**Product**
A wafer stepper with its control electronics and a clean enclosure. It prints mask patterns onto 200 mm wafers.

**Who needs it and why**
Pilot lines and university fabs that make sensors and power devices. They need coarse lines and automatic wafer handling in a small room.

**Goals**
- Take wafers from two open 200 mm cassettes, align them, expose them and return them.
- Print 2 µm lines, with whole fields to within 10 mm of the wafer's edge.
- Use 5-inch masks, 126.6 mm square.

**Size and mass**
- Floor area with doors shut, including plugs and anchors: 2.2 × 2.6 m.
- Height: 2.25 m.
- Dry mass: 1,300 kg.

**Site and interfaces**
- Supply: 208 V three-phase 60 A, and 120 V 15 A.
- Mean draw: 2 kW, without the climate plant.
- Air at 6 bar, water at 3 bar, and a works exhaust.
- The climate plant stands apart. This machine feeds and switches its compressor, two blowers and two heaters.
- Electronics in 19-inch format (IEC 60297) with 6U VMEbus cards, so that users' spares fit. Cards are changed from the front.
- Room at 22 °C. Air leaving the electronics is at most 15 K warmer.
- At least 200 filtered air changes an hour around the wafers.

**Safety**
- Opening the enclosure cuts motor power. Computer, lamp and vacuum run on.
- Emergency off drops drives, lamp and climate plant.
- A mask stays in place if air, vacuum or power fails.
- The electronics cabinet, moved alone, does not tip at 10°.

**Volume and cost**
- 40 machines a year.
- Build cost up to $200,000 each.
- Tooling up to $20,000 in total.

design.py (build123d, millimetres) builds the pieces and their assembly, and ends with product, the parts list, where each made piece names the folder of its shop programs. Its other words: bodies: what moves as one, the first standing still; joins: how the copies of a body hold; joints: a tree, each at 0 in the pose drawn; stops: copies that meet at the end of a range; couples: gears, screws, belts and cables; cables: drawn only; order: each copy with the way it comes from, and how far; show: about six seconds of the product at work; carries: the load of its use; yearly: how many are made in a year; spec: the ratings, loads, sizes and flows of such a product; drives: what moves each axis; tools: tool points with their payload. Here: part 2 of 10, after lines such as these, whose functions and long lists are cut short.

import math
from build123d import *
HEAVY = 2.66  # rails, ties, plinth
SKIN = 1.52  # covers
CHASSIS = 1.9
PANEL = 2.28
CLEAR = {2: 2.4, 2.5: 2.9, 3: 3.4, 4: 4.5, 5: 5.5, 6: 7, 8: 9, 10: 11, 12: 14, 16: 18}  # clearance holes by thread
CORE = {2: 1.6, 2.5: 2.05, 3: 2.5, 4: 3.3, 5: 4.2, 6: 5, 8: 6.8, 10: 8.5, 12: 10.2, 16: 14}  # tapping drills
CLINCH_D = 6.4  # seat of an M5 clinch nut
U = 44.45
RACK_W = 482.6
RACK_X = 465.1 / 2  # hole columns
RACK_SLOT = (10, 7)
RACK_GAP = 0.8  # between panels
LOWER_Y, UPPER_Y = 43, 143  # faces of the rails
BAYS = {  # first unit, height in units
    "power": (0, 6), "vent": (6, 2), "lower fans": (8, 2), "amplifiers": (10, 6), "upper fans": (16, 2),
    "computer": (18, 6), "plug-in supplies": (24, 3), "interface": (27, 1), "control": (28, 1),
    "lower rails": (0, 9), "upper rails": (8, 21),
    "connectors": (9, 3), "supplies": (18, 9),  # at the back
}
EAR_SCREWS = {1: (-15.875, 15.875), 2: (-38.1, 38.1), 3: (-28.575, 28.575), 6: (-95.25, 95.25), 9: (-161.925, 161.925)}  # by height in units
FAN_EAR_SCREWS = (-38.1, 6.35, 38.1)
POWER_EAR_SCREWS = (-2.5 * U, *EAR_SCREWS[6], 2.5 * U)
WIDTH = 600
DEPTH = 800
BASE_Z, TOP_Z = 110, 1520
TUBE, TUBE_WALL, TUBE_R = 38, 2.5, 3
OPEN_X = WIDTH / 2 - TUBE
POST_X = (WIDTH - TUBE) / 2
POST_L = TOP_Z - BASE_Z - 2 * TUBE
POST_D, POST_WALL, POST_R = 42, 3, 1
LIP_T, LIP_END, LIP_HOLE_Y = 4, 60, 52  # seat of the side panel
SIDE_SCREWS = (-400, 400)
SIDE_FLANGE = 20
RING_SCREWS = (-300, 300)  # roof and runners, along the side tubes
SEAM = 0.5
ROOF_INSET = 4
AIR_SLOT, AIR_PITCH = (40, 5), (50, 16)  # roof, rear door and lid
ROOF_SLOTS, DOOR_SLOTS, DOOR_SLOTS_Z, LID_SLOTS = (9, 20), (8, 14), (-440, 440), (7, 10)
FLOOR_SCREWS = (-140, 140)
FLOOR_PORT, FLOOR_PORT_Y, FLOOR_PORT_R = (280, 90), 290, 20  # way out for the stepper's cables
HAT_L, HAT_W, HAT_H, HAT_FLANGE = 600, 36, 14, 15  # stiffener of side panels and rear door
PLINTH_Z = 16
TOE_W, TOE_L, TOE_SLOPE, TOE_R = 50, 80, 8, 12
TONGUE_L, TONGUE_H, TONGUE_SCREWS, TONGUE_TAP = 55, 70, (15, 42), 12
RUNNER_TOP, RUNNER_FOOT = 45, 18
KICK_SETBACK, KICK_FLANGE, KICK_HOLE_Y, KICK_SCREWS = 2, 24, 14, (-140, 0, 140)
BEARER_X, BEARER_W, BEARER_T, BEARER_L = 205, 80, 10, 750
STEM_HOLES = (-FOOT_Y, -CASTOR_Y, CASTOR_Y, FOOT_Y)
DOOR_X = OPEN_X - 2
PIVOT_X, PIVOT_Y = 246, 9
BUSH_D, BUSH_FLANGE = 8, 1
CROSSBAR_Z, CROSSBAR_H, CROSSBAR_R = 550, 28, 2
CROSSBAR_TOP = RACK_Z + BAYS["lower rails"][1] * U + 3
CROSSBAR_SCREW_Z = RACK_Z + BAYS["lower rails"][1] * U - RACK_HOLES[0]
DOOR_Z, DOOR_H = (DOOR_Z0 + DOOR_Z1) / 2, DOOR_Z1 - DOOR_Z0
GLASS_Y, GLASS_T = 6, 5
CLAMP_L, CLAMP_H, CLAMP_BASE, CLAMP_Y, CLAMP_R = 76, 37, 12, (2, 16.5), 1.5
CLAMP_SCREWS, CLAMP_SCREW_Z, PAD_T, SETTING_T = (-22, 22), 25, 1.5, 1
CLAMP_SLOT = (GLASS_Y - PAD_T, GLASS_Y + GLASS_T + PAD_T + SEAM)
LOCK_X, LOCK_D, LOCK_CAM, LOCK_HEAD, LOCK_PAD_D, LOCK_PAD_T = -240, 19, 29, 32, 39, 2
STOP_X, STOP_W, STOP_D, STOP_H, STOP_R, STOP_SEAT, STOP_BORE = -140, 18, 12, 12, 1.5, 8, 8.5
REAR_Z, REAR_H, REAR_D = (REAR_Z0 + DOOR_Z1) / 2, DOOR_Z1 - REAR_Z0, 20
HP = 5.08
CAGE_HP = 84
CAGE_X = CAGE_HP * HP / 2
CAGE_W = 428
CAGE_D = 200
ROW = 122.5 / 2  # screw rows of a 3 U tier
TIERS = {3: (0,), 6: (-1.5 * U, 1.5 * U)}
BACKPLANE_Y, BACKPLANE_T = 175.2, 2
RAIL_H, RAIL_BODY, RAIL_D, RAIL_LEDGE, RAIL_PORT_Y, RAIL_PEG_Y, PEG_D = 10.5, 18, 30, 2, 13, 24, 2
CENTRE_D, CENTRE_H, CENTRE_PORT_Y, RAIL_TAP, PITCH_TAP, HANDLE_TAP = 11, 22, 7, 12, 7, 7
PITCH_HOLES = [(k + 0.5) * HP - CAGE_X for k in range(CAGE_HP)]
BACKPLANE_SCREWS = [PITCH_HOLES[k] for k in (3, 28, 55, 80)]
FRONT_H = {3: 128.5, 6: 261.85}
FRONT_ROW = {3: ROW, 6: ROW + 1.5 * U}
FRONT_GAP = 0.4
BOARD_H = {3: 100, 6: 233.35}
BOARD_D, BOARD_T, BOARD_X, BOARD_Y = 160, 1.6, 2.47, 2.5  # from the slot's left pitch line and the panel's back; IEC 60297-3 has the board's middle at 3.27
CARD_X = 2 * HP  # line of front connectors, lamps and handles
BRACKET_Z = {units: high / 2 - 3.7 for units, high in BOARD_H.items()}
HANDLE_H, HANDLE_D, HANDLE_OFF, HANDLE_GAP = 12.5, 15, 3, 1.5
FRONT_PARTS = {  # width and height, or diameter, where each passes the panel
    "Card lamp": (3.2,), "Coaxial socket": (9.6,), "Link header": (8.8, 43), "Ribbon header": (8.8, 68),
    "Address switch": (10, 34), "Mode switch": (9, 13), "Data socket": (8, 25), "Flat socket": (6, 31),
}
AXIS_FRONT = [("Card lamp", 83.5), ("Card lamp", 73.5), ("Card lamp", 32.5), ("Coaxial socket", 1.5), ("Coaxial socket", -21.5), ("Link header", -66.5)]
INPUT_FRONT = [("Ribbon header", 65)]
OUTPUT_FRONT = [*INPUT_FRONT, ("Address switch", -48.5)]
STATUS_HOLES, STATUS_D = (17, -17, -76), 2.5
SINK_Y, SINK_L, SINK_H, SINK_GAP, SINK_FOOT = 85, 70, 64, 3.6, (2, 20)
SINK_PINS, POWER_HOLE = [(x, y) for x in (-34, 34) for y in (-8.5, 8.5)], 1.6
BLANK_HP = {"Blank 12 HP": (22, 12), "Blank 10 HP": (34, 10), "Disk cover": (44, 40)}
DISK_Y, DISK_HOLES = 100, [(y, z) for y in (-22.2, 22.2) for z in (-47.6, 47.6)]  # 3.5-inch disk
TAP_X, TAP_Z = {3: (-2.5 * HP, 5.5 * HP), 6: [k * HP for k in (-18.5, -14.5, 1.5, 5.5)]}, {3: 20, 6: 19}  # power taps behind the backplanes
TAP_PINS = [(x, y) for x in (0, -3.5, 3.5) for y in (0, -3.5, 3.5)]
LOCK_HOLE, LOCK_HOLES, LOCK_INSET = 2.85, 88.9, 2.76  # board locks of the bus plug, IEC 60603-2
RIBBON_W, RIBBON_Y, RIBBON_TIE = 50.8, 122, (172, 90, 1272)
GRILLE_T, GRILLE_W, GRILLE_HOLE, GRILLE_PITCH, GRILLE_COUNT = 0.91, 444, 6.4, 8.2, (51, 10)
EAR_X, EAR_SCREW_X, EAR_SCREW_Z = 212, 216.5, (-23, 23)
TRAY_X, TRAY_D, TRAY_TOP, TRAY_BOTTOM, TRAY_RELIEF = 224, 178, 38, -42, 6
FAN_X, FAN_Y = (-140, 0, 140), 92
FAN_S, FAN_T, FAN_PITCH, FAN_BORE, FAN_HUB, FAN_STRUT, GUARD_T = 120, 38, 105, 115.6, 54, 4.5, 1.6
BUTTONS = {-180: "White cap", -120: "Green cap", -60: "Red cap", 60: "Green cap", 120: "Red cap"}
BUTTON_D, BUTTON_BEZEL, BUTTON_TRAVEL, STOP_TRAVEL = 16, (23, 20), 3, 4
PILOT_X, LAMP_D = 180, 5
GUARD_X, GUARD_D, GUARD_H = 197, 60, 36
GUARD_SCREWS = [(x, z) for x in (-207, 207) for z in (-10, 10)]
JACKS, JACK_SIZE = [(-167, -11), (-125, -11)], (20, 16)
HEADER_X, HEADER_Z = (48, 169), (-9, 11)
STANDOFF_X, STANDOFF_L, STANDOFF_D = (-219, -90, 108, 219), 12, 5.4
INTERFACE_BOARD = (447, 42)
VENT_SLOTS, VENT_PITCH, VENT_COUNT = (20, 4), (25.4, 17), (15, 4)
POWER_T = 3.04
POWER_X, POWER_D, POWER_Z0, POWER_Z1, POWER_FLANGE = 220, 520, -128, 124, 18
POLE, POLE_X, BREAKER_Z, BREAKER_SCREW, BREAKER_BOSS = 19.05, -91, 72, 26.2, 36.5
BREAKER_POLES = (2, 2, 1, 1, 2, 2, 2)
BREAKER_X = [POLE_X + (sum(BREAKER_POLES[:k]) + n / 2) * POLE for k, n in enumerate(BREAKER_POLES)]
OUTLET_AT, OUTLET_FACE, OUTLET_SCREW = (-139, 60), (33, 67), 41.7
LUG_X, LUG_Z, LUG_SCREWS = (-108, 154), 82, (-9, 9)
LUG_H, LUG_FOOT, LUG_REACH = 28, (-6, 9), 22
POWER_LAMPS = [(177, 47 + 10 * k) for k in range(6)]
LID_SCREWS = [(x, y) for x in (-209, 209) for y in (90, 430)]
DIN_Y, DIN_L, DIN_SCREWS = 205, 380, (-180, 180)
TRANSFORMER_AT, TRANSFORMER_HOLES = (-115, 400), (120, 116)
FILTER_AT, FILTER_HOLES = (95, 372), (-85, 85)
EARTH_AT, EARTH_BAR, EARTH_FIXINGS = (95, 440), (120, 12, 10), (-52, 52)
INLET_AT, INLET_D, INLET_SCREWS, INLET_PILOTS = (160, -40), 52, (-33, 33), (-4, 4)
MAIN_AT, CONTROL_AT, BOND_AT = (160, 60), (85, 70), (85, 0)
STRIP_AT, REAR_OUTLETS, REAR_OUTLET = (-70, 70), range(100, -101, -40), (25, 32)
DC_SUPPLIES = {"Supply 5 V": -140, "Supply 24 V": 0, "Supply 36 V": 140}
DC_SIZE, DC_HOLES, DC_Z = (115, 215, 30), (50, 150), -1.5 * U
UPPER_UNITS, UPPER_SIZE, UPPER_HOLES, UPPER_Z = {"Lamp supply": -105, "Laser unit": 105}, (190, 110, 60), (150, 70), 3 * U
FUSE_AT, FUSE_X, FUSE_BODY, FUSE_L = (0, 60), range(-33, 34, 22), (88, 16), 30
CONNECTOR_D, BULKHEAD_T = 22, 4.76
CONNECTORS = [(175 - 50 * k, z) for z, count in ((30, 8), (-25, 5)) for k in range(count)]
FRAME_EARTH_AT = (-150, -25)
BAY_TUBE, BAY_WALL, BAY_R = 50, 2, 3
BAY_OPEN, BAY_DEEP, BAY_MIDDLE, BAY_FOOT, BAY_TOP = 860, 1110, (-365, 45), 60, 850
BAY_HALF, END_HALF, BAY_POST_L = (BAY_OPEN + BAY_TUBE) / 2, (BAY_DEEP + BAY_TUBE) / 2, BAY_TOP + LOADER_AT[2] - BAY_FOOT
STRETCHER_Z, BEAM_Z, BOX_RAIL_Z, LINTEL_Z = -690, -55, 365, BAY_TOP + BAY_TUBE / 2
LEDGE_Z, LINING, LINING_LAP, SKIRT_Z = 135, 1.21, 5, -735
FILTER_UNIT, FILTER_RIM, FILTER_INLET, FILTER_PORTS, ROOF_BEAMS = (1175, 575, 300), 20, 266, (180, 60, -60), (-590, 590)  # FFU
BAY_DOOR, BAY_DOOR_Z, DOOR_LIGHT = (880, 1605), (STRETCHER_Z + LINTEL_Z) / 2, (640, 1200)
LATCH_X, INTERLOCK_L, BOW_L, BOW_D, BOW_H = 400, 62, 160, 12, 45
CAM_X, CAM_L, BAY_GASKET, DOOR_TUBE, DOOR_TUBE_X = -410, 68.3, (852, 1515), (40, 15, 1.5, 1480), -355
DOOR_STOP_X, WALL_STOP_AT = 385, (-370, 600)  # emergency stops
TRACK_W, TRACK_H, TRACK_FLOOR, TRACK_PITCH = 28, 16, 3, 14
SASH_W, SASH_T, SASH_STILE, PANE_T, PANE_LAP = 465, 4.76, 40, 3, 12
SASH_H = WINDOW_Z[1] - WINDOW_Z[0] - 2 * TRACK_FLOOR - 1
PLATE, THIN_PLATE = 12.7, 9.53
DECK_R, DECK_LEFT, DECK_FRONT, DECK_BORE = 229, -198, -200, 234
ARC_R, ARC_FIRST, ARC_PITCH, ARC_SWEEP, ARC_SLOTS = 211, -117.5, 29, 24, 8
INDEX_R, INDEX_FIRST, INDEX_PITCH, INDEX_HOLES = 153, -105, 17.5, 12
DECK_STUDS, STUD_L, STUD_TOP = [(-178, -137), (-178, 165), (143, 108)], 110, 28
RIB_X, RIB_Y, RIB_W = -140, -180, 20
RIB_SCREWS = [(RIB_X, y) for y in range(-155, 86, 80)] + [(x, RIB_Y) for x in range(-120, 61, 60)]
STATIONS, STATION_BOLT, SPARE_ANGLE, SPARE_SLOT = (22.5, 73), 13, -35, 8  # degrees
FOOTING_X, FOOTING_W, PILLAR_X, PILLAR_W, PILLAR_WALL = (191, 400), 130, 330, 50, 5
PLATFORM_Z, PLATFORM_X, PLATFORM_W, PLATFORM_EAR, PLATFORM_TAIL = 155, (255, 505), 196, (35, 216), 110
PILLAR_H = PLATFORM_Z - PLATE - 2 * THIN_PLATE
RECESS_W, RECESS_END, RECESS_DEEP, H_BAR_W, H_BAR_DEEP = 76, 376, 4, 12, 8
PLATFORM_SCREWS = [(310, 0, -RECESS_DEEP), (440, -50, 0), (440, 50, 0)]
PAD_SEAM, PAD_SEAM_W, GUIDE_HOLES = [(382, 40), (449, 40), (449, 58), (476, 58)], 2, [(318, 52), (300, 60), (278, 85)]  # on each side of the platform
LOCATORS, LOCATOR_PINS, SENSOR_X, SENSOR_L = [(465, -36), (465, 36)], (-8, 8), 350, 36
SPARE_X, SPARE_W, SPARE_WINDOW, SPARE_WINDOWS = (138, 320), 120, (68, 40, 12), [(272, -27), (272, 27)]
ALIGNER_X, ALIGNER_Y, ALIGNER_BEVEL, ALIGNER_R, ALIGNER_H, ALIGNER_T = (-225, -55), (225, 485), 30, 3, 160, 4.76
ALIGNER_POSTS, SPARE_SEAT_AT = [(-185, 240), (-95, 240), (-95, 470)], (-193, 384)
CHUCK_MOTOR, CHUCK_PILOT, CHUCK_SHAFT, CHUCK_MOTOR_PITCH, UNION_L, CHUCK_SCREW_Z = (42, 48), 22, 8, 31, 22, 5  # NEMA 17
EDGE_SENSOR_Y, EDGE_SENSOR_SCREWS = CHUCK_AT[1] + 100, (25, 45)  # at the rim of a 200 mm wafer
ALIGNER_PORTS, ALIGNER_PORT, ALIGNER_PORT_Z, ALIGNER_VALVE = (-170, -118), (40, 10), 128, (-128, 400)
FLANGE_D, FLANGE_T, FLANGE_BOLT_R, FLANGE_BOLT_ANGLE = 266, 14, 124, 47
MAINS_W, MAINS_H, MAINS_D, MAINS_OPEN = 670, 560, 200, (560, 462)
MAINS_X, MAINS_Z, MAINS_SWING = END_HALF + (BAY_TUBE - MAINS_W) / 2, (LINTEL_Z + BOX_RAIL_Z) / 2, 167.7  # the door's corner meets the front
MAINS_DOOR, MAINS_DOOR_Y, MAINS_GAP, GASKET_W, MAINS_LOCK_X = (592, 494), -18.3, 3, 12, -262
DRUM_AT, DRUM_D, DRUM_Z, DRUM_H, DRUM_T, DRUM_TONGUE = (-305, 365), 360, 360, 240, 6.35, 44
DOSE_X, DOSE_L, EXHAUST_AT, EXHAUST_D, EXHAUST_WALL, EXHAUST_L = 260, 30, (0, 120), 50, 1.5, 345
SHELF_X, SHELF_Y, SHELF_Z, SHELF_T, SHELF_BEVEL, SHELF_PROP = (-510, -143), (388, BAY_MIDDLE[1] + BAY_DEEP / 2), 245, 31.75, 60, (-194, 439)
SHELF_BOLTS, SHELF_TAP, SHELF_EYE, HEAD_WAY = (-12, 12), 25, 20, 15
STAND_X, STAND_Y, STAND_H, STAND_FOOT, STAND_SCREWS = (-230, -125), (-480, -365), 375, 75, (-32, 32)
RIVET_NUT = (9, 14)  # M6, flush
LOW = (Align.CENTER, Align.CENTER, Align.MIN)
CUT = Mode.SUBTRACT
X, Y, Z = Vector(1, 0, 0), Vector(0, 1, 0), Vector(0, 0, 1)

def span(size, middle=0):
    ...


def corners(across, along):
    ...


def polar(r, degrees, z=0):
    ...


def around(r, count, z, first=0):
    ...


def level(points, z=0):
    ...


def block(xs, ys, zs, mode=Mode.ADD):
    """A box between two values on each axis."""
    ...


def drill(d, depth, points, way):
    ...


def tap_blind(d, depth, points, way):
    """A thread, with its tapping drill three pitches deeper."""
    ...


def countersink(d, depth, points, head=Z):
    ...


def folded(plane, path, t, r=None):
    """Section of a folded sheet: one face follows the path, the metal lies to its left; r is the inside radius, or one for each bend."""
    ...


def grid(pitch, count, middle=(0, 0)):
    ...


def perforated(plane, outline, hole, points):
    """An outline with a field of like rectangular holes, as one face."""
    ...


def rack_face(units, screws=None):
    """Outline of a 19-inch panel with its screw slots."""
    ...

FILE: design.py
def make_runner():
    high = BASE_Z - PLINTH_Z
    with BuildPart() as runner:
        extrude(folded(Plane.XZ, [(-RUNNER_FOOT, -high), (0, -high), (0, 0), (-RUNNER_TOP, 0)], HEAVY), DEPTH / 2, both=True)
        drill(CLEAR[6], HEAVY, [(-TUBE / 2, y, 0) for y in RING_SCREWS], -Z)
        drill(CLEAR[6], HEAVY, [(0, end * (DEPTH / 2 - y), -high / 2) for y in TONGUE_SCREWS for end in (-1, 1)], -X)
    return runner.part


def toe_taps(side):
    return [(side * (TOE_W / 2 - HEAVY), y, (PLINTH_Z - BASE_Z) / 2) for y in TONGUE_SCREWS]


def make_toe():
    high, nose = BASE_Z - PLINTH_Z, (-TOE_L, -TOE_L * math.tan(math.radians(TOE_SLOPE)))
    with BuildPart() as toe:
        with BuildSketch(Plane.YZ) as side_view:
            Polygon((0, 0), nose, (-TOE_L, -high), (0, -high), align=None)
            fillet(side_view.vertices().sort_by_distance(nose)[0], TOE_R)
        extrude(amount=TOE_W / 2, both=True)
        block(span(TOE_W - 2 * HEAVY), (0, TONGUE_L), span(TONGUE_H, -high / 2))
        for side in (-1, 1):
            tap_blind(6, TONGUE_TAP, toe_taps(side), X * -side)
    return toe.part


def make_kick_plate():
    reach = TOE_L - KICK_SETBACK
    path = [(KICK_FLANGE, 0), (0, 0), (-reach, -reach * math.tan(math.radians(TOE_SLOPE))), (-reach, PLINTH_Z - BASE_Z)]
    with BuildPart() as plate:
        extrude(folded(Plane.YZ, path, HEAVY, (HEAVY, TOE_R)), WIDTH / 2 - TOE_W - SEAM, both=True)
        drill(CLEAR[6], HEAVY, [(x, KICK_HOLE_Y, 0) for x in KICK_SCREWS], -Z)
    return plate.part


def make_crossbar():
    path = [(LOWER_Y - HEAVY, CROSSBAR_TOP - CROSSBAR_Z), (LOWER_Y - HEAVY, 0), (0, 0), (0, -CROSSBAR_H)]
    with BuildPart() as bar:
        extrude(folded(Plane.YZ, path, HEAVY, CROSSBAR_R), OPEN_X - SEAM, both=True)
        drill(CLEAR[6], HEAVY, [(x, LOWER_Y, CROSSBAR_SCREW_Z - CROSSBAR_Z) for x in (-RACK_X, RACK_X)], -Y)
        drill(BUSH_D, HEAVY, [(PIVOT_X, PIVOT_Y, 0)], -Z)
        drill(4, HEAVY, [(STOP_X, GLASS_Y + GLASS_T + STOP_D / 2, 0)], -Z)
    return bar.part


# ---------------------------------------------------------------- Covers and doors

def make_side_panel():
    low, high = span(POST_L - 2 * SEAM)
    with BuildPart() as panel:
        extrude(folded(Plane.XZ, [(-SIDE_FLANGE, low), (0, low), (0, high), (-SIDE_FLANGE, high)], SKIN), DEPTH / 2 - LIP_END - 2, both=True)
        block((-SKIN, 0), span(DEPTH - 2 * (POST_D + SEAM)), (low + 2.5 * SKIN, high - 2.5 * SKIN))
        drill(CLEAR[5], SKIN, [(0, y, z) for y in span(DEPTH - 2 * LIP_HOLE_Y) for z in SIDE_SCREWS], -X)
    return panel.part


def make_stiffener():
    """Hat section, spot welded by its flanges."""
    crown, brim = HAT_W / 2, HAT_W / 2 + HAT_FLANGE
    with BuildPart() as hat:
        extrude(folded(Plane.YZ, [(-brim, 0), (-crown, 0), (-crown, HAT_H), (crown, HAT_H), (crown, 0), (brim, 0)], SKIN), HAT_L / 2, both=True)
    return hat.part


def make_roof():
    with BuildPart() as roof:
        with BuildSketch(mode=Mode.PRIVATE) as outline:
            RectangleRounded(WIDTH - 2 * ROOF_INSET, DEPTH - 2 * TUBE_R, 2)
            with Locations(*[(x, y) for x in (-POST_X, POST_X) for y in RING_SCREWS]):
                Circle(CLEAR[6] / 2, mode=CUT)
        extrude(perforated(Plane.XY, outline.sketch, AIR_SLOT, grid(AIR_PITCH, ROOF_SLOTS)), SKIN, dir=Z)
    return roof.part


def make_floor_plate():
    with BuildPart() as plate:
        with BuildSketch():
            RectangleRounded(2 * OPEN_X - 8, DEPTH - 2 * POST_D - 4, 8)
            with Locations((-BEARER_X, 0), (BEARER_X, 0)):
                with Locations(*[(0, y) for y in FLOOR_SCREWS]):
                    Circle(CLEAR[5] / 2, mode=CUT)
                with Locations(*[(0, y) for y in STEM_HOLES]):
                    Circle(CLEAR[12] / 2, mode=CUT)
            with Locations((0, FLOOR_PORT_Y)):
                RectangleRounded(*FLOOR_PORT, FLOOR_PORT_R, mode=CUT)
        extrude(amount=SKIN)
    return plate.part


def make_door_glass():
    with BuildPart() as glass:
        with BuildSketch(Plane.XZ):
            RectangleRounded(2 * DOOR_X, DOOR_H - 2, 2)
            with Locations(*[(DOOR_X, z) for z in span(DOOR_H)]):
                RectangleRounded(2 * (CLAMP_L + 3), 2 * (CLAMP_BASE + SETTING_T), 5, mode=CUT)  # room for the clamps' backs
            with Locations((LOCK_X, 0)):
                Circle(LOCK_D / 2 + 0.5, mode=CUT)
        extrude(amount=-GLASS_T)
    return glass.part


def make_lower_hinge_clamp():
    middle = DOOR_X - CLAMP_L / 2 - PIVOT_X
    with BuildPart() as clamp:
        block(span(CLAMP_L, middle), CLAMP_Y, (0, CLAMP_H))
        fillet(clamp.edges().filter_by(Axis.Z), CLAMP_R)
        block(span(CLAMP_L, middle), CLAMP_SLOT, (CLAMP_BASE, CLAMP_H), CUT)
        drill(5, CLAMP_BASE, [(0, PIVOT_Y, 0)], Z)
        drill(5, 5, [(middle + x, CLAMP_Y[1], CLAMP_SCREW_Z) for x in CLAMP_SCREWS], -Y)
    return clamp.part


def make_upper_hinge_clamp():
    with BuildPart() as clamp:
        add(make_lower_hinge_clamp())
        mirror(about=Plane.XY, mode=Mode.REPLACE)
    return clamp.part


def make_hinge_pad():
    with BuildPart() as pad:
        with BuildSketch(Plane.XZ):
            RectangleRounded(CLAMP_L - 4, 2 * (CLAMP_H - CLAMP_SCREW_Z - 1), 1)
        extrude(amount=-PAD_T)
    return pad.part


def make_setting_strip():
    """The pane's weight stands on it, in the lower clamp."""
    with BuildPart() as strip:
        Box(CLAMP_L - 8, GLASS_T, SETTING_T, align=LOW)
    return strip.part


def make_lock_pad():
    with BuildPart() as pad:
        Cylinder(LOCK_PAD_D / 2, LOCK_PAD_T, align=LOW)
        Hole(LOCK_D / 2 + 0.1)
    return pad.part


def make_door_stop():
    with BuildPart() as stop:
        Box(STOP_W, STOP_D, STOP_H, align=LOW)
        fillet(stop.edges().filter_by(Axis.Z), STOP_R)
        with Locations((0, 0, STOP_H)):
            CounterBoreHole(CLEAR[4] / 2, STOP_BORE / 2, STOP_H - STOP_SEAT)
    return stop.part


def make_rear_door():
    """Drawn as seen from behind, with its face on y = 0."""
    low, high = span(REAR_H)
    relief = 2.5 * SKIN
    with BuildPart() as door:
        extrude(folded(Plane.XY, [(-DOOR_X, REAR_D - 1), (-DOOR_X, 0), (DOOR_X, 0), (DOOR_X, REAR_D - 1)], SKIN), high - relief, both=True)
        extrude(folded(Plane.YZ, [(REAR_D, high), (0, high), (0, low), (REAR_D, low)], SKIN), DOOR_X - relief, both=True)
        drill(CLINCH_D, REAR_H, [(PIVOT_X, PIVOT_Y, low)], Z)
        with BuildSketch(Plane.XZ):
            with Locations((LOCK_X, 0)):
                Circle(LOCK_D / 2 + 0.1)
                Rectangle(2 * LOCK_D, 16.2, mode=Mode.INTERSECT)
        extrude(amount=-SKIN, mode=CUT)
        with Locations(*[(x, 0, z) for middle in DOOR_SLOTS_Z for x, z in grid(AIR_PITCH, DOOR_SLOTS, (0, middle))]):
            Box(AIR_SLOT[0], 4 * SKIN, AIR_SLOT[1], mode=CUT)
    return door.part


# ---------------------------------------------------------------- Card cages

def cage_ports(units):
    return [(y, tier + z) for y in (RAIL_PORT_Y, BACKPLANE_Y - RAIL_PORT_Y) for tier in TIERS[units] for z in (-ROW, ROW)]


def cage_side(units):
    """Right-hand side plate with its rack ear; turned over it is the left one."""
    with BuildPart() as side:
        extrude(folded(Plane.XY, [(0, CAGE_D), (0, -PANEL), ((RACK_W - CAGE_W) / 2, -PANEL)], PANEL), (units * U - RACK_GAP) / 2, both=True)
        with BuildSketch(Plane.XZ):
            with Locations(*[(RACK_X - CAGE_W / 2, z) for z in EAR_SCREWS[units]]):
                SlotOverall(*RACK_SLOT)
        extrude(amount=PANEL, mode=CUT)
        drill(CLEAR[4], PANEL, [(0, y, z) for y, z in cage_ports(units)], X)
    return side.part


def make_tall_cage_side():
    with BuildPart() as side:
        add(cage_side(6))
        drill(CLEAR[4], PANEL, [(0, BACKPLANE_Y - CENTRE_PORT_Y, 0)], X)
    return side.part


def make_low_cage_side():
    with BuildPart() as side:
        add(cage_side(3))
        drill(CLEAR[3], PANEL, [(0, DISK_Y + y, z) for y, z in DISK_HOLES], X)
    return side.part


def cage_rail_section():
    start = (Align.MIN, Align.CENTER)
    with BuildSketch(Plane.YZ) as section:
        Rectangle(RAIL_BODY, RAIL_H, align=start)
        with Locations((0, (RAIL_H - RAIL_LEDGE) / 2)):
            Rectangle(RAIL_D, RAIL_LEDGE, align=start)
        with Locations((RAIL_PORT_Y, 0)):
            Circle(CORE[4] / 2, mode=CUT)
    return section.sketch


def make_cage_rail():
    """Lower front rail, about its screw row; turned, it serves above and behind."""
    with BuildPart() as rail:
        extrude(cage_rail_section(), CAGE_W / 2, both=True)
        for end in (-1, 1):
            drill(4, RAIL_TAP, [(end * CAGE_W / 2, RAIL_PORT_Y, 0)], X * -end)
        drill(PEG_D, RAIL_LEDGE, [(k * HP - CAGE_X, RAIL_PEG_Y, RAIL_H / 2) for k in range(1, CAGE_HP, 2)], -Z)
        tap_blind(2.5, PITCH_TAP, [(x, 0, 0) for x in PITCH_HOLES], Y)
    return rail.part


def centre_rail_section():
    start = (Align.MIN, Align.CENTER)
    with BuildSketch(Plane.YZ) as section:
        Rectangle(CENTRE_D, CENTRE_H, align=start)
        with Locations((CENTRE_PORT_Y, 0)):
            Circle(CORE[4] / 2, mode=CUT)
    return section.sketch


def make_centre_rail():
    """Backs the middle of the tall backplane, clear of the cards."""
    with BuildPart() as rail:
        extrude(centre_rail_section(), CAGE_W / 2, both=True)
        for end in (-1, 1):
            drill(4, RAIL_TAP, [(end * CAGE_W / 2, CENTRE_PORT_Y, 0)], X * -end)
        tap_blind(2.5, PITCH_TAP, [(x, 0, z) for x in BACKPLANE_SCREWS for z in span(3 * U - 2 * ROW)], Y)
    return rail.part


def front_screws(pitches, units):
    columns = [0.5 * HP] if pitches < 4 else [1.5 * HP] if pitches < 10 else [1.5 * HP, (pitches - 1.5) * HP]
    return [(x, end * FRONT_ROW[units]) for x in columns for end in (-1, 1)]


def front_panel(pitches, units, parts=(), holes=()):
    """Plug-in front to IEC 60297-3, from its left pitch line; holes are diameter and height."""
    with BuildPart() as panel:
        with BuildSketch(Plane.XZ):
            with Locations((pitches * HP / 2, 0)):
                Rectangle(pitches * HP - FRONT_GAP, FRONT_H[units])
            with Locations(*front_screws(pitches, units)):
                Circle(CLEAR[2.5] / 2, mode=CUT)
            for part, z in parts:
                size = [s + FRONT_GAP for s in FRONT_PARTS[part]]
                with Locations((CARD_X, z)):
                    Rectangle(*size, mode=CUT) if size[1:] else Circle(size[0] / 2, mode=CUT)
            for d, z in holes:
                with Locations((CARD_X, z)):
                    Circle(d / 2, mode=CUT)
        extrude(amount=PANEL)
    return panel.part


def card_panel(parts, status=(), fixing=CLEAR[2.5]):
    return front_panel(4, 6, parts, [(fixing, end * BRACKET_Z[6]) for end in (-1, 1)] + [(STATUS_D, z) for z in status])


def make_axis_panel():
    return card_panel(AXIS_FRONT)


def make_output_panel():
    return card_panel(OUTPUT_FRONT, STATUS_HOLES)


def make_input_panel():
    return card_panel(INPUT_FRONT, STATUS_HOLES[:2])


def amplifier_section():
    """Panel and pull are one extrusion."""
    with BuildSketch(Plane.YZ) as section:
        Rectangle(PANEL, FRONT_H[3], align=(Align.MAX, Align.CENTER))
    return section.sketch + Pos(0, -PANEL, -BRACKET_Z[3]) * grip_section()


def make_amplifier_panel():
    with BuildPart() as panel:
        add(front_panel(8, 3, holes=[(2.5, BRACKET_Z[3])]))
        with Locations((4 * HP, -PANEL, -BRACKET_Z[3])):
            add(grip(8 * HP - FRONT_GAP))
        tap_blind(2.5, PANEL + HANDLE_TAP, [(CARD_X, 0, -BRACKET_Z[3])], -Y)
    return panel.part


def make_blank_2_hp():
    return front_panel(2, 6)


def make_blank_4_hp():
    return front_panel(4, 6)


def make_blank_10_hp():
    return front_panel(BLANK_HP["Blank 10 HP"][1], 3)


def make_blank_12_hp():
    return front_panel(BLANK_HP["Blank 12 HP"][1], 3)


def make_disk_cover():
    return front_panel(BLANK_HP["Disk cover"][1], 3)


def grip_section():
    half, waist = HANDLE_H / 2, HANDLE_H / 2 - 3
    with BuildSketch(Plane.YZ) as section:
        with Locations((0, -HANDLE_OFF)):
            Polygon((0, half), (-HANDLE_D, half), (-HANDLE_D, -half), (3 - HANDLE_D, -half), (5 - HANDLE_D, 2 - waist), (0, 2 - waist), align=None)
        fillet(section.vertices().group_by(Axis.X)[0], 1)
    return section.sketch


def grip(length, screw_x=None):
    """Pull with a lip down its front edge, about its screw's height on the panel's face."""
    with BuildPart() as handle:
        extrude(grip_section(), length / 2, both=True)
        if screw_x is not None:
            tap_blind(2.5, HANDLE_TAP, [(screw_x, 0, 0)], -Y)
    return handle.part


def board_locks(units):
    return [(BOARD_D - LOCK_INSET, y, 0) for tier in TIERS[units] for y in span(LOCK_HOLES, tier)]


def card_board(units):
    """Eurocard: x runs back from its front edge. Its circuit, with the bus plugs, is placed and soldered on +z as the board is made."""
    with BuildPart() as board:
        Box(BOARD_D, BOARD_H[units], BOARD_T, align=(Align.MIN, Align.CENTER, Align.MIN))
        drill(LOCK_HOLE, BOARD_T, board_locks(units), Z)
    return board.part


def make_axis_board():
    return card_board(6)


def make_input_output_board():
    return card_board(6)


def make_amplifier_board():
    with BuildPart() as board:
        add(card_board(3))
        drill(POWER_HOLE, BOARD_T, [(SINK_Y - BOARD_Y + x, y, 0) for x, y in SINK_PINS], Z)
    return board.part


def backplane_screws(units):
    return [(x, tier + z) for x in BACKPLANE_SCREWS for tier in TIERS[units] for z in (-ROW, ROW)]


def backplane(units):
    """Its bus sockets, power taps and rear headers are placed and soldered as the board is made."""
    with BuildPart() as board:
        with BuildSketch():
            Rectangle(2 * CAGE_X, 2 * FRONT_ROW[units] + 7.5)
            with Locations(*backplane_screws(units)):
                Circle(CLEAR[2.5] / 2, mode=CUT)
            with Locations(*[(x, TAP_Z[units]) for x in TAP_X[units]]), Locations(*TAP_PINS):
                Circle(POWER_HOLE / 2, mode=CUT)
        extrude(amount=BACKPLANE_T)
    return board.part


def make_computer_backplane():
    return backplane(6)


def make_amplifier_backplane():
    return backplane(3)


# ---------------------------------------------------------------- Fan trays

def fan_screws():
    return [(x + u, FAN_Y + v) for x in FAN_X for u, v in corners(FAN_PITCH, FAN_PITCH)[::3]]


def ear_screws():
    return [(x, z) for x in (-EAR_SCREW_X, EAR_SCREW_X) for z in EAR_SCREW_Z]


def make_fan_tray():
    front, back = GRILLE_T + TRAY_RELIEF, TRAY_D - TRAY_RELIEF
    with BuildPart() as tray:
        deck = [(TRAY_X, TRAY_BOTTOM), (TRAY_X, TRAY_TOP), (-TRAY_X, TRAY_TOP), (-TRAY_X, TRAY_BOTTOM)]
        extrude(folded(Plane.XZ.offset(-front), deck, CHASSIS), back - front, dir=Y)
        lip = [(TRAY_X - 14, GRILLE_T), (TRAY_X, GRILLE_T), (TRAY_X, front + 1)]
        flange = extrude(folded(Plane.XY.offset(TRAY_BOTTOM), lip, CHASSIS), TRAY_TOP - TRAY_BOTTOM - TRAY_RELIEF, dir=Z)
        mirror(flange, Plane.YZ)
        extrude(folded(Plane.YZ, [(TRAY_D, TRAY_TOP - 25), (TRAY_D, TRAY_TOP), (back - 1, TRAY_TOP)], CHASSIS), TRAY_X - TRAY_RELIEF, both=True)
        with BuildSketch(Plane.XY.offset(TRAY_TOP)):  # air slots, narrow enough to guard the blades
            with Locations(*[(x, FAN_Y) for x in FAN_X]):
                for r in (57, 47, 37):
                    Circle(r)
                    Circle(r - 8, mode=CUT)
                Rectangle(FAN_S, 5, mode=CUT)
                Rectangle(5, FAN_S, mode=CUT)
        extrude(amount=-CHASSIS, mode=CUT)
        drill(4, CHASSIS, [(x, y, TRAY_TOP) for x, y in fan_screws()], -Z)
        drill(3, CHASSIS, [(x, GRILLE_T, z) for x, z in ear_screws()], Y)
    return tray.part


def make_fan_grille():
    with BuildPart() as grille:
        with BuildSketch(mode=Mode.PRIVATE) as outline:
            Rectangle(GRILLE_W, 2 * U - RACK_GAP)
            with Locations(*ear_screws()):
                Circle(CLEAR[3] / 2, mode=CUT)
        extrude(perforated(Plane.XZ, outline.sketch, (GRILLE_HOLE,) * 2, grid((GRILLE_PITCH,) * 2, GRILLE_COUNT)), GRILLE_T, dir=Y)
    return grille.part


def make_fan_ear():
    with BuildPart() as ear:
        with BuildSketch(Plane.XZ):
            with Locations((EAR_X - RACK_X, 0)):
                RectangleRounded(RACK_W / 2 - EAR_X, 2 * U - RACK_GAP, 1, align=(Align.MIN, Align.CENTER))
            with Locations(*[(0, z) for z in FAN_EAR_SCREWS]):
                SlotOverall(*RACK_SLOT, mode=CUT)
            with Locations(*[(EAR_SCREW_X - RACK_X, z) for z in EAR_SCREW_Z]):
                Circle(CLEAR[3] / 2, mode=CUT)
        extrude(amount=PANEL / 2, both=True)
    return ear.part


# ---------------------------------------------------------------- Rack panels

def make_control_panel():
    with BuildPart() as panel:
        with BuildSketch(Plane.XZ):
            add(rack_face(1))
            with Locations((0, 0), *[(x, 0) for x in BUTTONS]):
                Circle(BUTTON_D / 2 + 0.1, mode=CUT)
            with Locations((PILOT_X, 0)):
                Circle(LAMP_D / 2, mode=CUT)
            with Locations(*GUARD_SCREWS):
                Circle(CLEAR[3] / 2, mode=CUT)
        extrude(amount=PANEL)
    return panel.part


def make_button_guard():
    end = GUARD_X + 18
    with BuildPart() as guard:
        path = [(-end, 0), (-GUARD_X, 0), (-GUARD_X, GUARD_D), (GUARD_X, GUARD_D), (GUARD_X, 0), (end, 0)]
        extrude(folded(Plane.XY, path, SKIN), GUARD_H / 2, both=True)
        drill(3, SKIN, [(x, 0, z) for x, z in GUARD_SCREWS], Y)
    return guard.part


def make_interface_panel():
    wide, long = FRONT_PARTS["Ribbon header"]
    with BuildPart() as panel:
        with BuildSketch(Plane.XZ):
            add(rack_face(1))
            with Locations(*JACKS):
                Rectangle(*(s + FRONT_GAP for s in JACK_SIZE), mode=CUT)
            with Locations(*[(x, z) for x in HEADER_X for z in HEADER_Z]):
                Rectangle(long + FRONT_GAP, wide + FRONT_GAP, mode=CUT)
            with Locations((sum(HEADER_X) / 2, -U / 2)):
                Rectangle(RIBBON_W - 4, 12, mode=CUT)  # lets a flat cable through
            with Locations(*[(x, 0) for x in STANDOFF_X]):
                Circle(STANDOFF_D / 2, mode=CUT)
        extrude(amount=PANEL)
    return panel.part


def make_interface_board():
    with BuildPart() as board:
        with BuildSketch():
            Rectangle(*INTERFACE_BOARD)
            with Locations(*[(x, 0) for x in STANDOFF_X]):
                Circle(CLEAR[3] / 2, mode=CUT)
        extrude(amount=BOARD_T)
    return board.part


def make_vent_panel():
    with BuildPart() as panel:
        with BuildSketch(Plane.XZ):
            add(rack_face(2))
            with GridLocations(*VENT_PITCH, *VENT_COUNT):
                SlotOverall(*VENT_SLOTS, mode=CUT)
        extrude(amount=PANEL)
    return panel.part


def make_connector_panel():
    """Tapped M22 x 1 for the connectors."""
    with BuildPart() as panel:
        with BuildSketch(Plane.XZ):
            add(rack_face(3))
            with Locations(*CONNECTORS):
                Circle(CONNECTOR_D / 2, mode=CUT)
        extrude(amount=BULKHEAD_T)
        drill(5, BULKHEAD_T, [(FRAME_EARTH_AT[0] + x, 0, FRAME_EARTH_AT[1]) for x in EARTH_FIXINGS], -Y)
    return panel.part


def supply_screws():
    rows = ((DC_SUPPLIES, DC_HOLES, DC_Z), (UPPER_UNITS, UPPER_HOLES, UPPER_Z))
    return [(x + u, z + v) for units, holes, z in rows for x in units.values() for u, v in corners(*holes)[::3]]


def make_supply_plate():
    with BuildPart() as plate:
        with BuildSketch(Plane.XZ):
            add(rack_face(BAYS["supplies"][1]))
            with Locations(*supply_screws()):
                Circle(CLEAR[4] / 2, mode=CUT)
            with Locations(FUSE_AT):
                RectangleRounded(*(size + FRONT_GAP for size in FUSE_BODY), SEAM, mode=CUT)
        extrude(amount=PANEL)
    return plate.part


# ---------------------------------------------------------------- Power unit

def pole_screws(poles, x=0, z=0):
    return [(x + (k - (poles - 1) / 2) * POLE, z + end * BREAKER_SCREW) for k in range(poles) for end in (-1, 1)]


def power_front_screws():
    breakers = [at for poles, x in zip(BREAKER_POLES, BREAKER_X) for at in pole_screws(poles, x, BREAKER_Z)]
    return breakers + [(OUTLET_AT[0], z) for z in span(2 * OUTLET_SCREW, OUTLET_AT[1])]


def power_back_screws():
    return pole_screws(3, *MAIN_AT) + [(INLET_AT[0] + u, INLET_AT[1]) for u in INLET_SCREWS]


def lug_taps():
    return [(x, 0, LUG_Z + z) for x in LUG_X for z in LUG_SCREWS]


def make_power_panel():
    poles = sum(BREAKER_POLES)
    with BuildPart() as panel:
        with BuildSketch(Plane.XZ):
            add(rack_face(6, POWER_EAR_SCREWS))
            with Locations((POLE_X + poles * POLE / 2, BREAKER_Z)):
                Rectangle(poles * POLE + FRONT_GAP, BREAKER_BOSS + SEAM, mode=CUT)
            with Locations(OUTLET_AT):
                RectangleRounded(*(s + SEAM for s in OUTLET_FACE), 2, mode=CUT)
            with Locations(*power_front_screws()):
                Circle(CLEAR[3] / 2, mode=CUT)
            with Locations(*POWER_LAMPS):
                Circle(LAMP_D / 2, mode=CUT)
        extrude(amount=POWER_T)
        drill(3, POWER_T, lug_taps(), -Y)
    return panel.part


def floor_screws():
    """Tapped holes in the power chassis, by what they hold."""
    return {
        "rail": [(x, DIN_Y) for x in DIN_SCREWS],
        "filter": [(FILTER_AT[0] + x, FILTER_AT[1]) for x in FILTER_HOLES],
    }


def earth_screws():
    return [(EARTH_AT[0] + x, EARTH_AT[1]) for x in EARTH_FIXINGS]


def transformer_screws():
    return [(TRANSFORMER_AT[0] + x, TRANSFORMER_AT[1] + y) for x, y in corners(*TRANSFORMER_HOLES)]

def make_power_chassis():
    lip = POWER_X - POWER_FLANGE
    path = [(-lip, POWER_Z1), (-POWER_X, POWER_Z1), (-POWER_X, POWER_Z0), (POWER_X, POWER_Z0), (POWER_X, POWER_Z1), (lip, POWER_Z1)]
    with BuildPart() as chassis:
        extrude(folded(Plane.XZ, path, CHASSIS), POWER_D, dir=Y)
        drill(4, CHASSIS, [(x, y, POWER_Z1) for x, y in LID_SCREWS], -Z)
        drill(4, CHASSIS, [(x, y, POWER_Z0) for group in floor_screws().values() for x, y in group], Z)
        drill(CLINCH_D, CHASSIS, [(x, y, POWER_Z0) for x, y in transformer_screws() + earth_screws()], Z)
    return chassis.part


def make_power_back():
    with BuildPart() as back:
        with BuildSketch(Plane.XZ):
            with Locations((0, (POWER_Z0 + POWER_Z1) / 2)):
                RectangleRounded(2 * POWER_X, POWER_Z1 - POWER_Z0, 2 * CHASSIS)
            with Locations(MAIN_AT):
                Rectangle(3 * POLE + FRONT_GAP, BREAKER_BOSS + SEAM, mode=CUT)
            with Locations(INLET_AT):
                Circle(INLET_D / 2, mode=CUT)
            with Locations(CONTROL_AT):
                Circle(CONNECTOR_D / 2 + 0.15, mode=CUT)
            with Locations(STRIP_AT), Locations(*[(x, 0) for x in REAR_OUTLETS]):
                RectangleRounded(*REAR_OUTLET, 2, mode=CUT)  # IEC 60320 sheet F
            with Locations(*power_back_screws()):
                Circle(CLEAR[3] / 2, mode=CUT)
        extrude(amount=-CHASSIS)
    return back.part


def make_power_lid():
    with BuildPart() as lid:
        with BuildSketch(mode=Mode.PRIVATE) as outline:
            with Locations((0, POWER_D / 2 + 1)):
                RectangleRounded(2 * POWER_X - 4, POWER_D, 2)
            with Locations(*LID_SCREWS):
                Circle(CLEAR[4] / 2, mode=CUT)
        extrude(perforated(Plane.XY, outline.sketch, AIR_SLOT, grid(AIR_PITCH, LID_SLOTS, (0, TRANSFORMER_AT[1]))), SKIN, dir=Z)
    return lid.part


def make_lockout_lug():
    """A rod through both lugs keeps the breakers off."""
    with BuildPart() as lug:
        extrude(folded(Plane.XY, [(LUG_FOOT[1], -LUG_REACH), (LUG_FOOT[1], 0), (LUG_FOOT[0], 0)], SKIN), LUG_H / 2, both=True)
        drill(CLEAR[3], SKIN, [(0, 0, z) for z in LUG_SCREWS], -Y)
        drill(CLEAR[6], SKIN, [(LUG_FOOT[1], 8 - LUG_REACH, z) for z in span(12)], -X)
    return lug.part


# ---------------------------------------------------------------- Climate chamber

def bay_tube(length):
    with BuildPart() as tube:
        with BuildSketch(Plane.YZ):
            RectangleRounded(BAY_TUBE, BAY_TUBE, BAY_R)
            RectangleRounded(BAY_TUBE - 2 * BAY_WALL, BAY_TUBE - 2 * BAY_WALL, BAY_R - BAY_WALL, mode=CUT)
        extrude(amount=length / 2, both=True)
    return tube.part


def make_bay_post():
    return bay_tube(BAY_POST_L)


def make_shelf_post():
    """Its x axis points down; the screws' heads pass the outer wall and bear on the inner one."""
    seats = [(BAY_TOP - BAY_POST_L / 2 - SHELF_Z + SHELF_T / 2, 0, z) for z in SHELF_BOLTS]
    with BuildPart() as post:
        add(bay_tube(BAY_POST_L))
        drill(CLEAR[8], BAY_TUBE, seats, Y)
        drill(HEAD_WAY, BAY_TUBE, seats, -Y)
    return post.part


def make_bay_rail():
    return bay_tube(BAY_OPEN)


def make_end_rail():
    return bay_tube(BAY_DEEP)


def mitred_tube(half):
    with BuildPart() as tube:
        add(bay_tube(2 * (half + BAY_TUBE)))
        for end in (-1, 1):
            split(bisect_by=Plane((end * half, 0, 0), z_dir=(-end, 1, 0)))
    return tube.part


def make_bay_lintel():
    return mitred_tube(2 * BAY_HALF)


def make_end_lintel():
    return mitred_tube(END_HALF)


def make_door_lintel():
    """Tapped M12 x 1 for the doors' switches."""
    with BuildPart() as lintel:
        add(mitred_tube(2 * BAY_HALF))
        drill(12, BAY_TUBE, [(x, -BAY_TUBE / 2, 0) for x in span(2 * (BAY_HALF - LATCH_X))], Y)
    return lintel.part


def deck_beam(studs):
    with BuildPart() as beam:
        add(bay_tube(BAY_DEEP))
        drill(12, BAY_TUBE, [(y - BAY_MIDDLE[1], 0, -BAY_TUBE / 2) for _, y in studs], Z)
    return beam.part


def make_inner_beam():
    with BuildPart() as beam:
        add(deck_beam(DECK_STUDS[:2]))
        drill(RIVET_NUT[0], BAY_TUBE, [(sum(STAND_Y) / 2 + y - BAY_MIDDLE[1], 0, 0) for y in STAND_SCREWS], Z)
    return beam.part


def make_outer_beam():
    return deck_beam(DECK_STUDS[2:])


def wall_sheet(opening, top, bottom=SKIRT_Z, thick=LINING):
    """Laps onto the tubes round an opening; y is the height above the deck."""
    with BuildPart() as sheet:
        block(span(opening + 2 * LINING_LAP), (bottom, top), (0, thick))
        fillet(sheet.edges().filter_by(Axis.Z), 3)
    return sheet.part


def make_bay_panel():
    return wall_sheet(BAY_OPEN, LEDGE_Z)


def make_end_panel():
    return wall_sheet(BAY_DEEP, LEDGE_Z)


def make_end_pane():
    return wall_sheet(BAY_DEEP + 2 * PANE_LAP, LINTEL_Z, LEDGE_Z + LINING_LAP, 2 * PANE_T)


def make_back_wall():
    with BuildPart() as sheet:
        add(wall_sheet(BAY_OPEN, LINTEL_Z))
        drill(BUTTON_D + 0.2, LINING, level([WALL_STOP_AT]), Z)
    return sheet.part


def make_service_wall():
    """The mains box closes its upper corner."""
    with BuildPart() as sheet:
        add(wall_sheet(BAY_DEEP, LINTEL_Z))
        block(span(MAINS_W + 2 * SEAM, MAINS_X), span(MAINS_H + 2 * SEAM, MAINS_Z), (0, LINING), CUT)
    return sheet.part


def make_bay_roof():
    with BuildPart() as roof:
        with BuildSketch():
            RectangleRounded(4 * BAY_HALF, 2 * END_HALF, 3)
            RectangleRounded(*(size - 2 * FILTER_RIM for size in FILTER_UNIT[:2]), 5, mode=CUT)
            with Locations(Vector(DRUM_AT) + Vector(EXHAUST_AT) - Vector(BAY_MIDDLE)):
                Circle(EXHAUST_D / 2 + 1, mode=CUT)
        extrude(amount=SKIN)
    return roof.part


def door_pan(size):
    (left, right), (low, high), face, relief = *map(span, size), MAINS_DOOR_Y, 2.5 * SKIN
    with BuildPart() as pan:
        extrude(folded(Plane.XY, [(left, -MAINS_GAP), (left, face), (right, face), (right, -MAINS_GAP)], SKIN), high - relief, both=True)
        extrude(folded(Plane.YZ, [(-MAINS_GAP, high), (face, high), (face, low), (-MAINS_GAP, low)], SKIN), right - relief, both=True)
    return pan.part


def make_bay_door():
    with BuildPart() as door:
        add(door_pan(BAY_DOOR))
        with BuildSketch(Plane.XZ.offset(-MAINS_DOOR_Y)):
            with Locations((CAM_X, 0)):
                Circle(LOCK_D / 2 + 0.1)
                Rectangle(2 * LOCK_D, 16.2, mode=Mode.INTERSECT)
            with Locations((DOOR_STOP_X, 0)):
                Circle(BUTTON_D / 2 + 0.1)
            RectangleRounded(*DOOR_LIGHT, 20)
        extrude(amount=-SKIN, mode=CUT)
    return door.part


def make_door_stile():
    """Stiffens the door's free edge"""
    wide, deep, thick, long = DOOR_TUBE
    with BuildPart() as tube:
        with BuildSketch():
            RectangleRounded(wide, deep, BAY_R)
            RectangleRounded(wide - 2 * thick, deep - 2 * thick, BAY_R - thick, mode=CUT)
        extrude(amount=long / 2, both=True)
    return tube.part


def make_door_pane():
    with BuildPart() as pane:
        with BuildSketch():
            RectangleRounded(*(size + 2 * PANE_LAP for size in DOOR_LIGHT), 20)
        extrude(amount=PANE_T)
    return pane.part


def track_section():
    with BuildSketch(Plane.YZ) as section:
        Rectangle(TRACK_W, TRACK_H, align=LOW[1:])
        with Locations(*[(y, TRACK_FLOOR) for y in span(TRACK_PITCH)]):
            Rectangle(SASH_T + SEAM, TRACK_H, align=LOW[1:], mode=CUT)
    return section.sketch


def make_window_track():
    with BuildPart() as track:
        extrude(track_section(), BAY_OPEN / 2 - 4, both=True)
    return track.part


def make_sash():
    with BuildPart() as sash:
        with BuildSketch():
            RectangleRounded(SASH_W, SASH_H, 5)
            RectangleRounded(SASH_W - 2 * SASH_STILE, SASH_H - 2 * SASH_STILE, 3, mode=CUT)
        extrude(amount=SASH_T)
    return sash.part


def make_window_pane():
    with BuildPart() as pane:
        with BuildSketch():
            RectangleRounded(*(size - 2 * (SASH_STILE - PANE_LAP) for size in (SASH_W, SASH_H)), 3)
        extrude(amount=PANE_T)
    return pane.part


# ---------------------------------------------------------------- Deck, cassette stations and prealigner

def flange_bolts(z):
    return around(FLANGE_BOLT_R, 3, z, FLANGE_BOLT_ANGLE)


def make_deck():
    left = (Align.MIN, Align.MIN)
    with BuildPart() as deck:
        with BuildSketch() as plan:
            Circle(DECK_R)
            split(bisect_by=Plane.YZ.offset(DECK_LEFT))
            with Locations((DECK_LEFT, DECK_FRONT)):
                Rectangle(ALIGNER_X[1] - DECK_LEFT, ALIGNER_Y[1] - DECK_FRONT, align=left)
            with Locations((ALIGNER_X[0], ALIGNER_Y[0])):
                Rectangle(ALIGNER_X[1] - ALIGNER_X[0], ALIGNER_Y[1] - ALIGNER_Y[0], align=left)
            fillet([v for v in plan.vertices() if v.X < 0], 3)
            Circle(DECK_BORE / 2, mode=CUT)
            for k in range(ARC_SLOTS):
                first = ARC_FIRST + k * ARC_PITCH
                SlotArc(Edge.make_circle(ARC_R, start_angle=first, end_angle=first + ARC_SWEEP), CLEAR[10], mode=CUT)
            with Locations(*DECK_STUDS):
                Circle(CLEAR[12] / 2, mode=CUT)
        extrude(amount=-PLATE)
        drill(10, PLATE, [polar(INDEX_R, INDEX_FIRST + k * INDEX_PITCH) for k in range(INDEX_HOLES)], -Z)
        drill(6, PLATE, flange_bolts(0), -Z)
        drill(5, PLATE, level(ALIGNER_POSTS), -Z)
        drill(12, PLATE, level([ALIGNER_VALVE]), -Z)
        countersink(4, PLATE, level(RIB_SCREWS))
    return deck.part


def make_deck_rib():
    """Stiffens the deck's two straight edges from below"""
    (_, top), (right, _) = RIB_SCREWS[3], RIB_SCREWS[-1]
    with BuildPart() as rib:
        with BuildSketch() as plan:
            with Locations((RIB_X - RIB_W / 2, RIB_Y - RIB_W / 2)):
                Rectangle(RIB_W, top - RIB_Y + RIB_W, align=Align.MIN)
                Rectangle(right - RIB_X + RIB_W, RIB_W, align=Align.MIN)
            fillet(plan.vertices(), 6)
        extrude(amount=-PLATE)
        drill(4, PLATE, level(RIB_SCREWS), -Z)
    return rib.part


def station_bolts(z=0):
    return [polar(ARC_R, side * STATION_BOLT, z) for side in (-1, 1)]


def station_holes():
    return [polar(ARC_R, k * STATION_BOLT / 3) for k in (-3, -1, 1, 3)]


def radial_plate(xs, wide, r=4):
    """Outline of a plate between two distances from the robot's axis."""
    with BuildSketch(mode=Mode.PRIVATE) as plan:
        with Locations((sum(xs) / 2, 0)):
            RectangleRounded(xs[1] - xs[0], wide, r)
    return plan.sketch


def make_station_footing():
    with BuildPart() as footing:
        extrude(radial_plate(FOOTING_X, FOOTING_W), THIN_PLATE)
        drill(CLEAR[10], THIN_PLATE, station_holes(), Z)
    return footing.part


def make_station_pillar():
    """A channel, about its back; the sensor's wire runs in it."""
    with BuildPart() as pillar:
        block(span(PILLAR_W), (0, PILLAR_W), (0, PILLAR_H))
        block(span(PILLAR_W - 2 * PILLAR_WALL), (PILLAR_WALL, PILLAR_W), (0, PILLAR_H), CUT)
    return pillar.part


def make_station_head():
    """Carries the platform"""
    with BuildPart() as head:
        with BuildSketch() as plan:
            with BuildLine():
                Polyline((296, 0), (296, 32), (428, 62), (452, 62), (452, 0))
                mirror(about=Plane.XZ)
            make_face()
            fillet([v for v in plan.vertices() if abs(v.Y) > 1], 4)
        extrude(amount=THIN_PLATE)
        drill(6, THIN_PLATE, level(PLATFORM_SCREWS), Z)
        drill(CLEAR[8], THIN_PLATE, [(SENSOR_X, 0, 0)], Z)
    return head.part


def platform_recesses():
    """Outline and depth of the blade's way, and of the groove for a 200 mm cassette's H-bar."""
    return [(radial_plate((start, RECESS_END), RECESS_W), deep) for start, deep in ((PLATFORM_X[0] - 10, RECESS_DEEP), (RECESS_END - H_BAR_W, H_BAR_DEEP))]


def pad_seams():
    """Both ends of each straight of the seam round the cassette's pad."""
    points = [Vector(x, side * y) for side in (-1, 1) for x, y in PAD_SEAM[::side]]
    return list(zip(points, points[1:]))


def platform_blank():
    (front, back), middle = PLATFORM_X, PLATFORM_X[1] - 15 - PLATFORM_W / 2
    start = (Align.MIN, Align.CENTER)
    with BuildPart() as blank:
        with BuildSketch():
            with Locations((front, 0)):
                RectangleRounded(*PLATFORM_EAR, 2, align=start)
                Rectangle(middle - front, PLATFORM_W, align=start)
                RectangleRounded(back - front, PLATFORM_TAIL, 2, align=start)
            with Locations((middle, 0)):
                Circle(PLATFORM_W / 2)
            with Locations((front, 0)):
                Circle(RECESS_W / 2 - 2, mode=CUT)
        extrude(amount=-PLATE)
    return blank.part


def make_cassette_platform():
    with BuildPart() as platform:
        add(platform_blank())
        for outline, deep in platform_recesses():
            extrude(outline, -deep, mode=CUT)
        with BuildSketch():
            for start, end in pad_seams():
                SlotCenterPoint((start + end) / 2, end, PAD_SEAM_W)
        extrude(amount=-SEAM, mode=CUT)
        drill(CLEAR[3], PLATE, [(x, side * y, 0) for x, y in GUIDE_HOLES for side in (-1, 1)], -Z)
        countersink(6, PLATE, PLATFORM_SCREWS)
        drill(4, PLATE, [(x + pin, y, 0) for x, y in LOCATORS for pin in LOCATOR_PINS], -Z)
        drill(8, PLATE, [(SENSOR_X, 0, 0)], -Z)
    return platform.part


def make_nut_bar():
    """Takes a station's two bolts under the deck"""
    x, y, _ = station_bolts()[1]
    with BuildPart() as bar:
        extrude(radial_plate(span(24, x), 2 * y + 24, 10), -THIN_PLATE)
        drill(10, THIN_PLATE, station_bolts(), -Z)
    return bar.part


def make_spare_bracket():
    with BuildPart() as bracket:
        with BuildSketch():
            add(radial_plate(SPARE_X, SPARE_W))
            SlotArc(Edge.make_three_point_arc(*[polar(INDEX_R, k * SPARE_SLOT) for k in (-1, 0, 1)]), CLEAR[10], mode=CUT)
            with Locations(*station_holes()):
                Circle(CLEAR[10] / 2, mode=CUT)
            with Locations(*SPARE_WINDOWS):
                RectangleRounded(*SPARE_WINDOW, mode=CUT)
        extrude(amount=THIN_PLATE)
    return bracket.part


def aligner_plan():
    """Corners of the prealigner, counter-clockwise from its open side."""
    (left, right), (front, back) = ALIGNER_X, ALIGNER_Y
    return [(left, front), (right - ALIGNER_BEVEL, front), (right, front + ALIGNER_BEVEL), (right, back - ALIGNER_BEVEL), (right - ALIGNER_BEVEL, back), (left, back)]


def make_aligner_case():
    with BuildPart() as case:
        extrude(folded(Plane.XY, aligner_plan(), CHASSIS, ALIGNER_R), ALIGNER_H, dir=Z)
        for x in ALIGNER_PORTS:
            block(span(ALIGNER_PORT[0], x), span(4 * CHASSIS, ALIGNER_Y[0]), span(ALIGNER_PORT[1], ALIGNER_PORT_Z), CUT)
    return case.part


def make_aligner_side():
    with BuildPart() as side:
        Box(ALIGNER_Y[1] - ALIGNER_Y[0] - 2 * CHASSIS, ALIGNER_H, CHASSIS, align=LOW)
    return side.part


def chuck_motor_screws(z):
    return level(corners(CHUCK_MOTOR_PITCH, CHUCK_MOTOR_PITCH), z)


def edge_sensor_screws(z):
    return [(0, y, z) for y in EDGE_SENSOR_SCREWS]
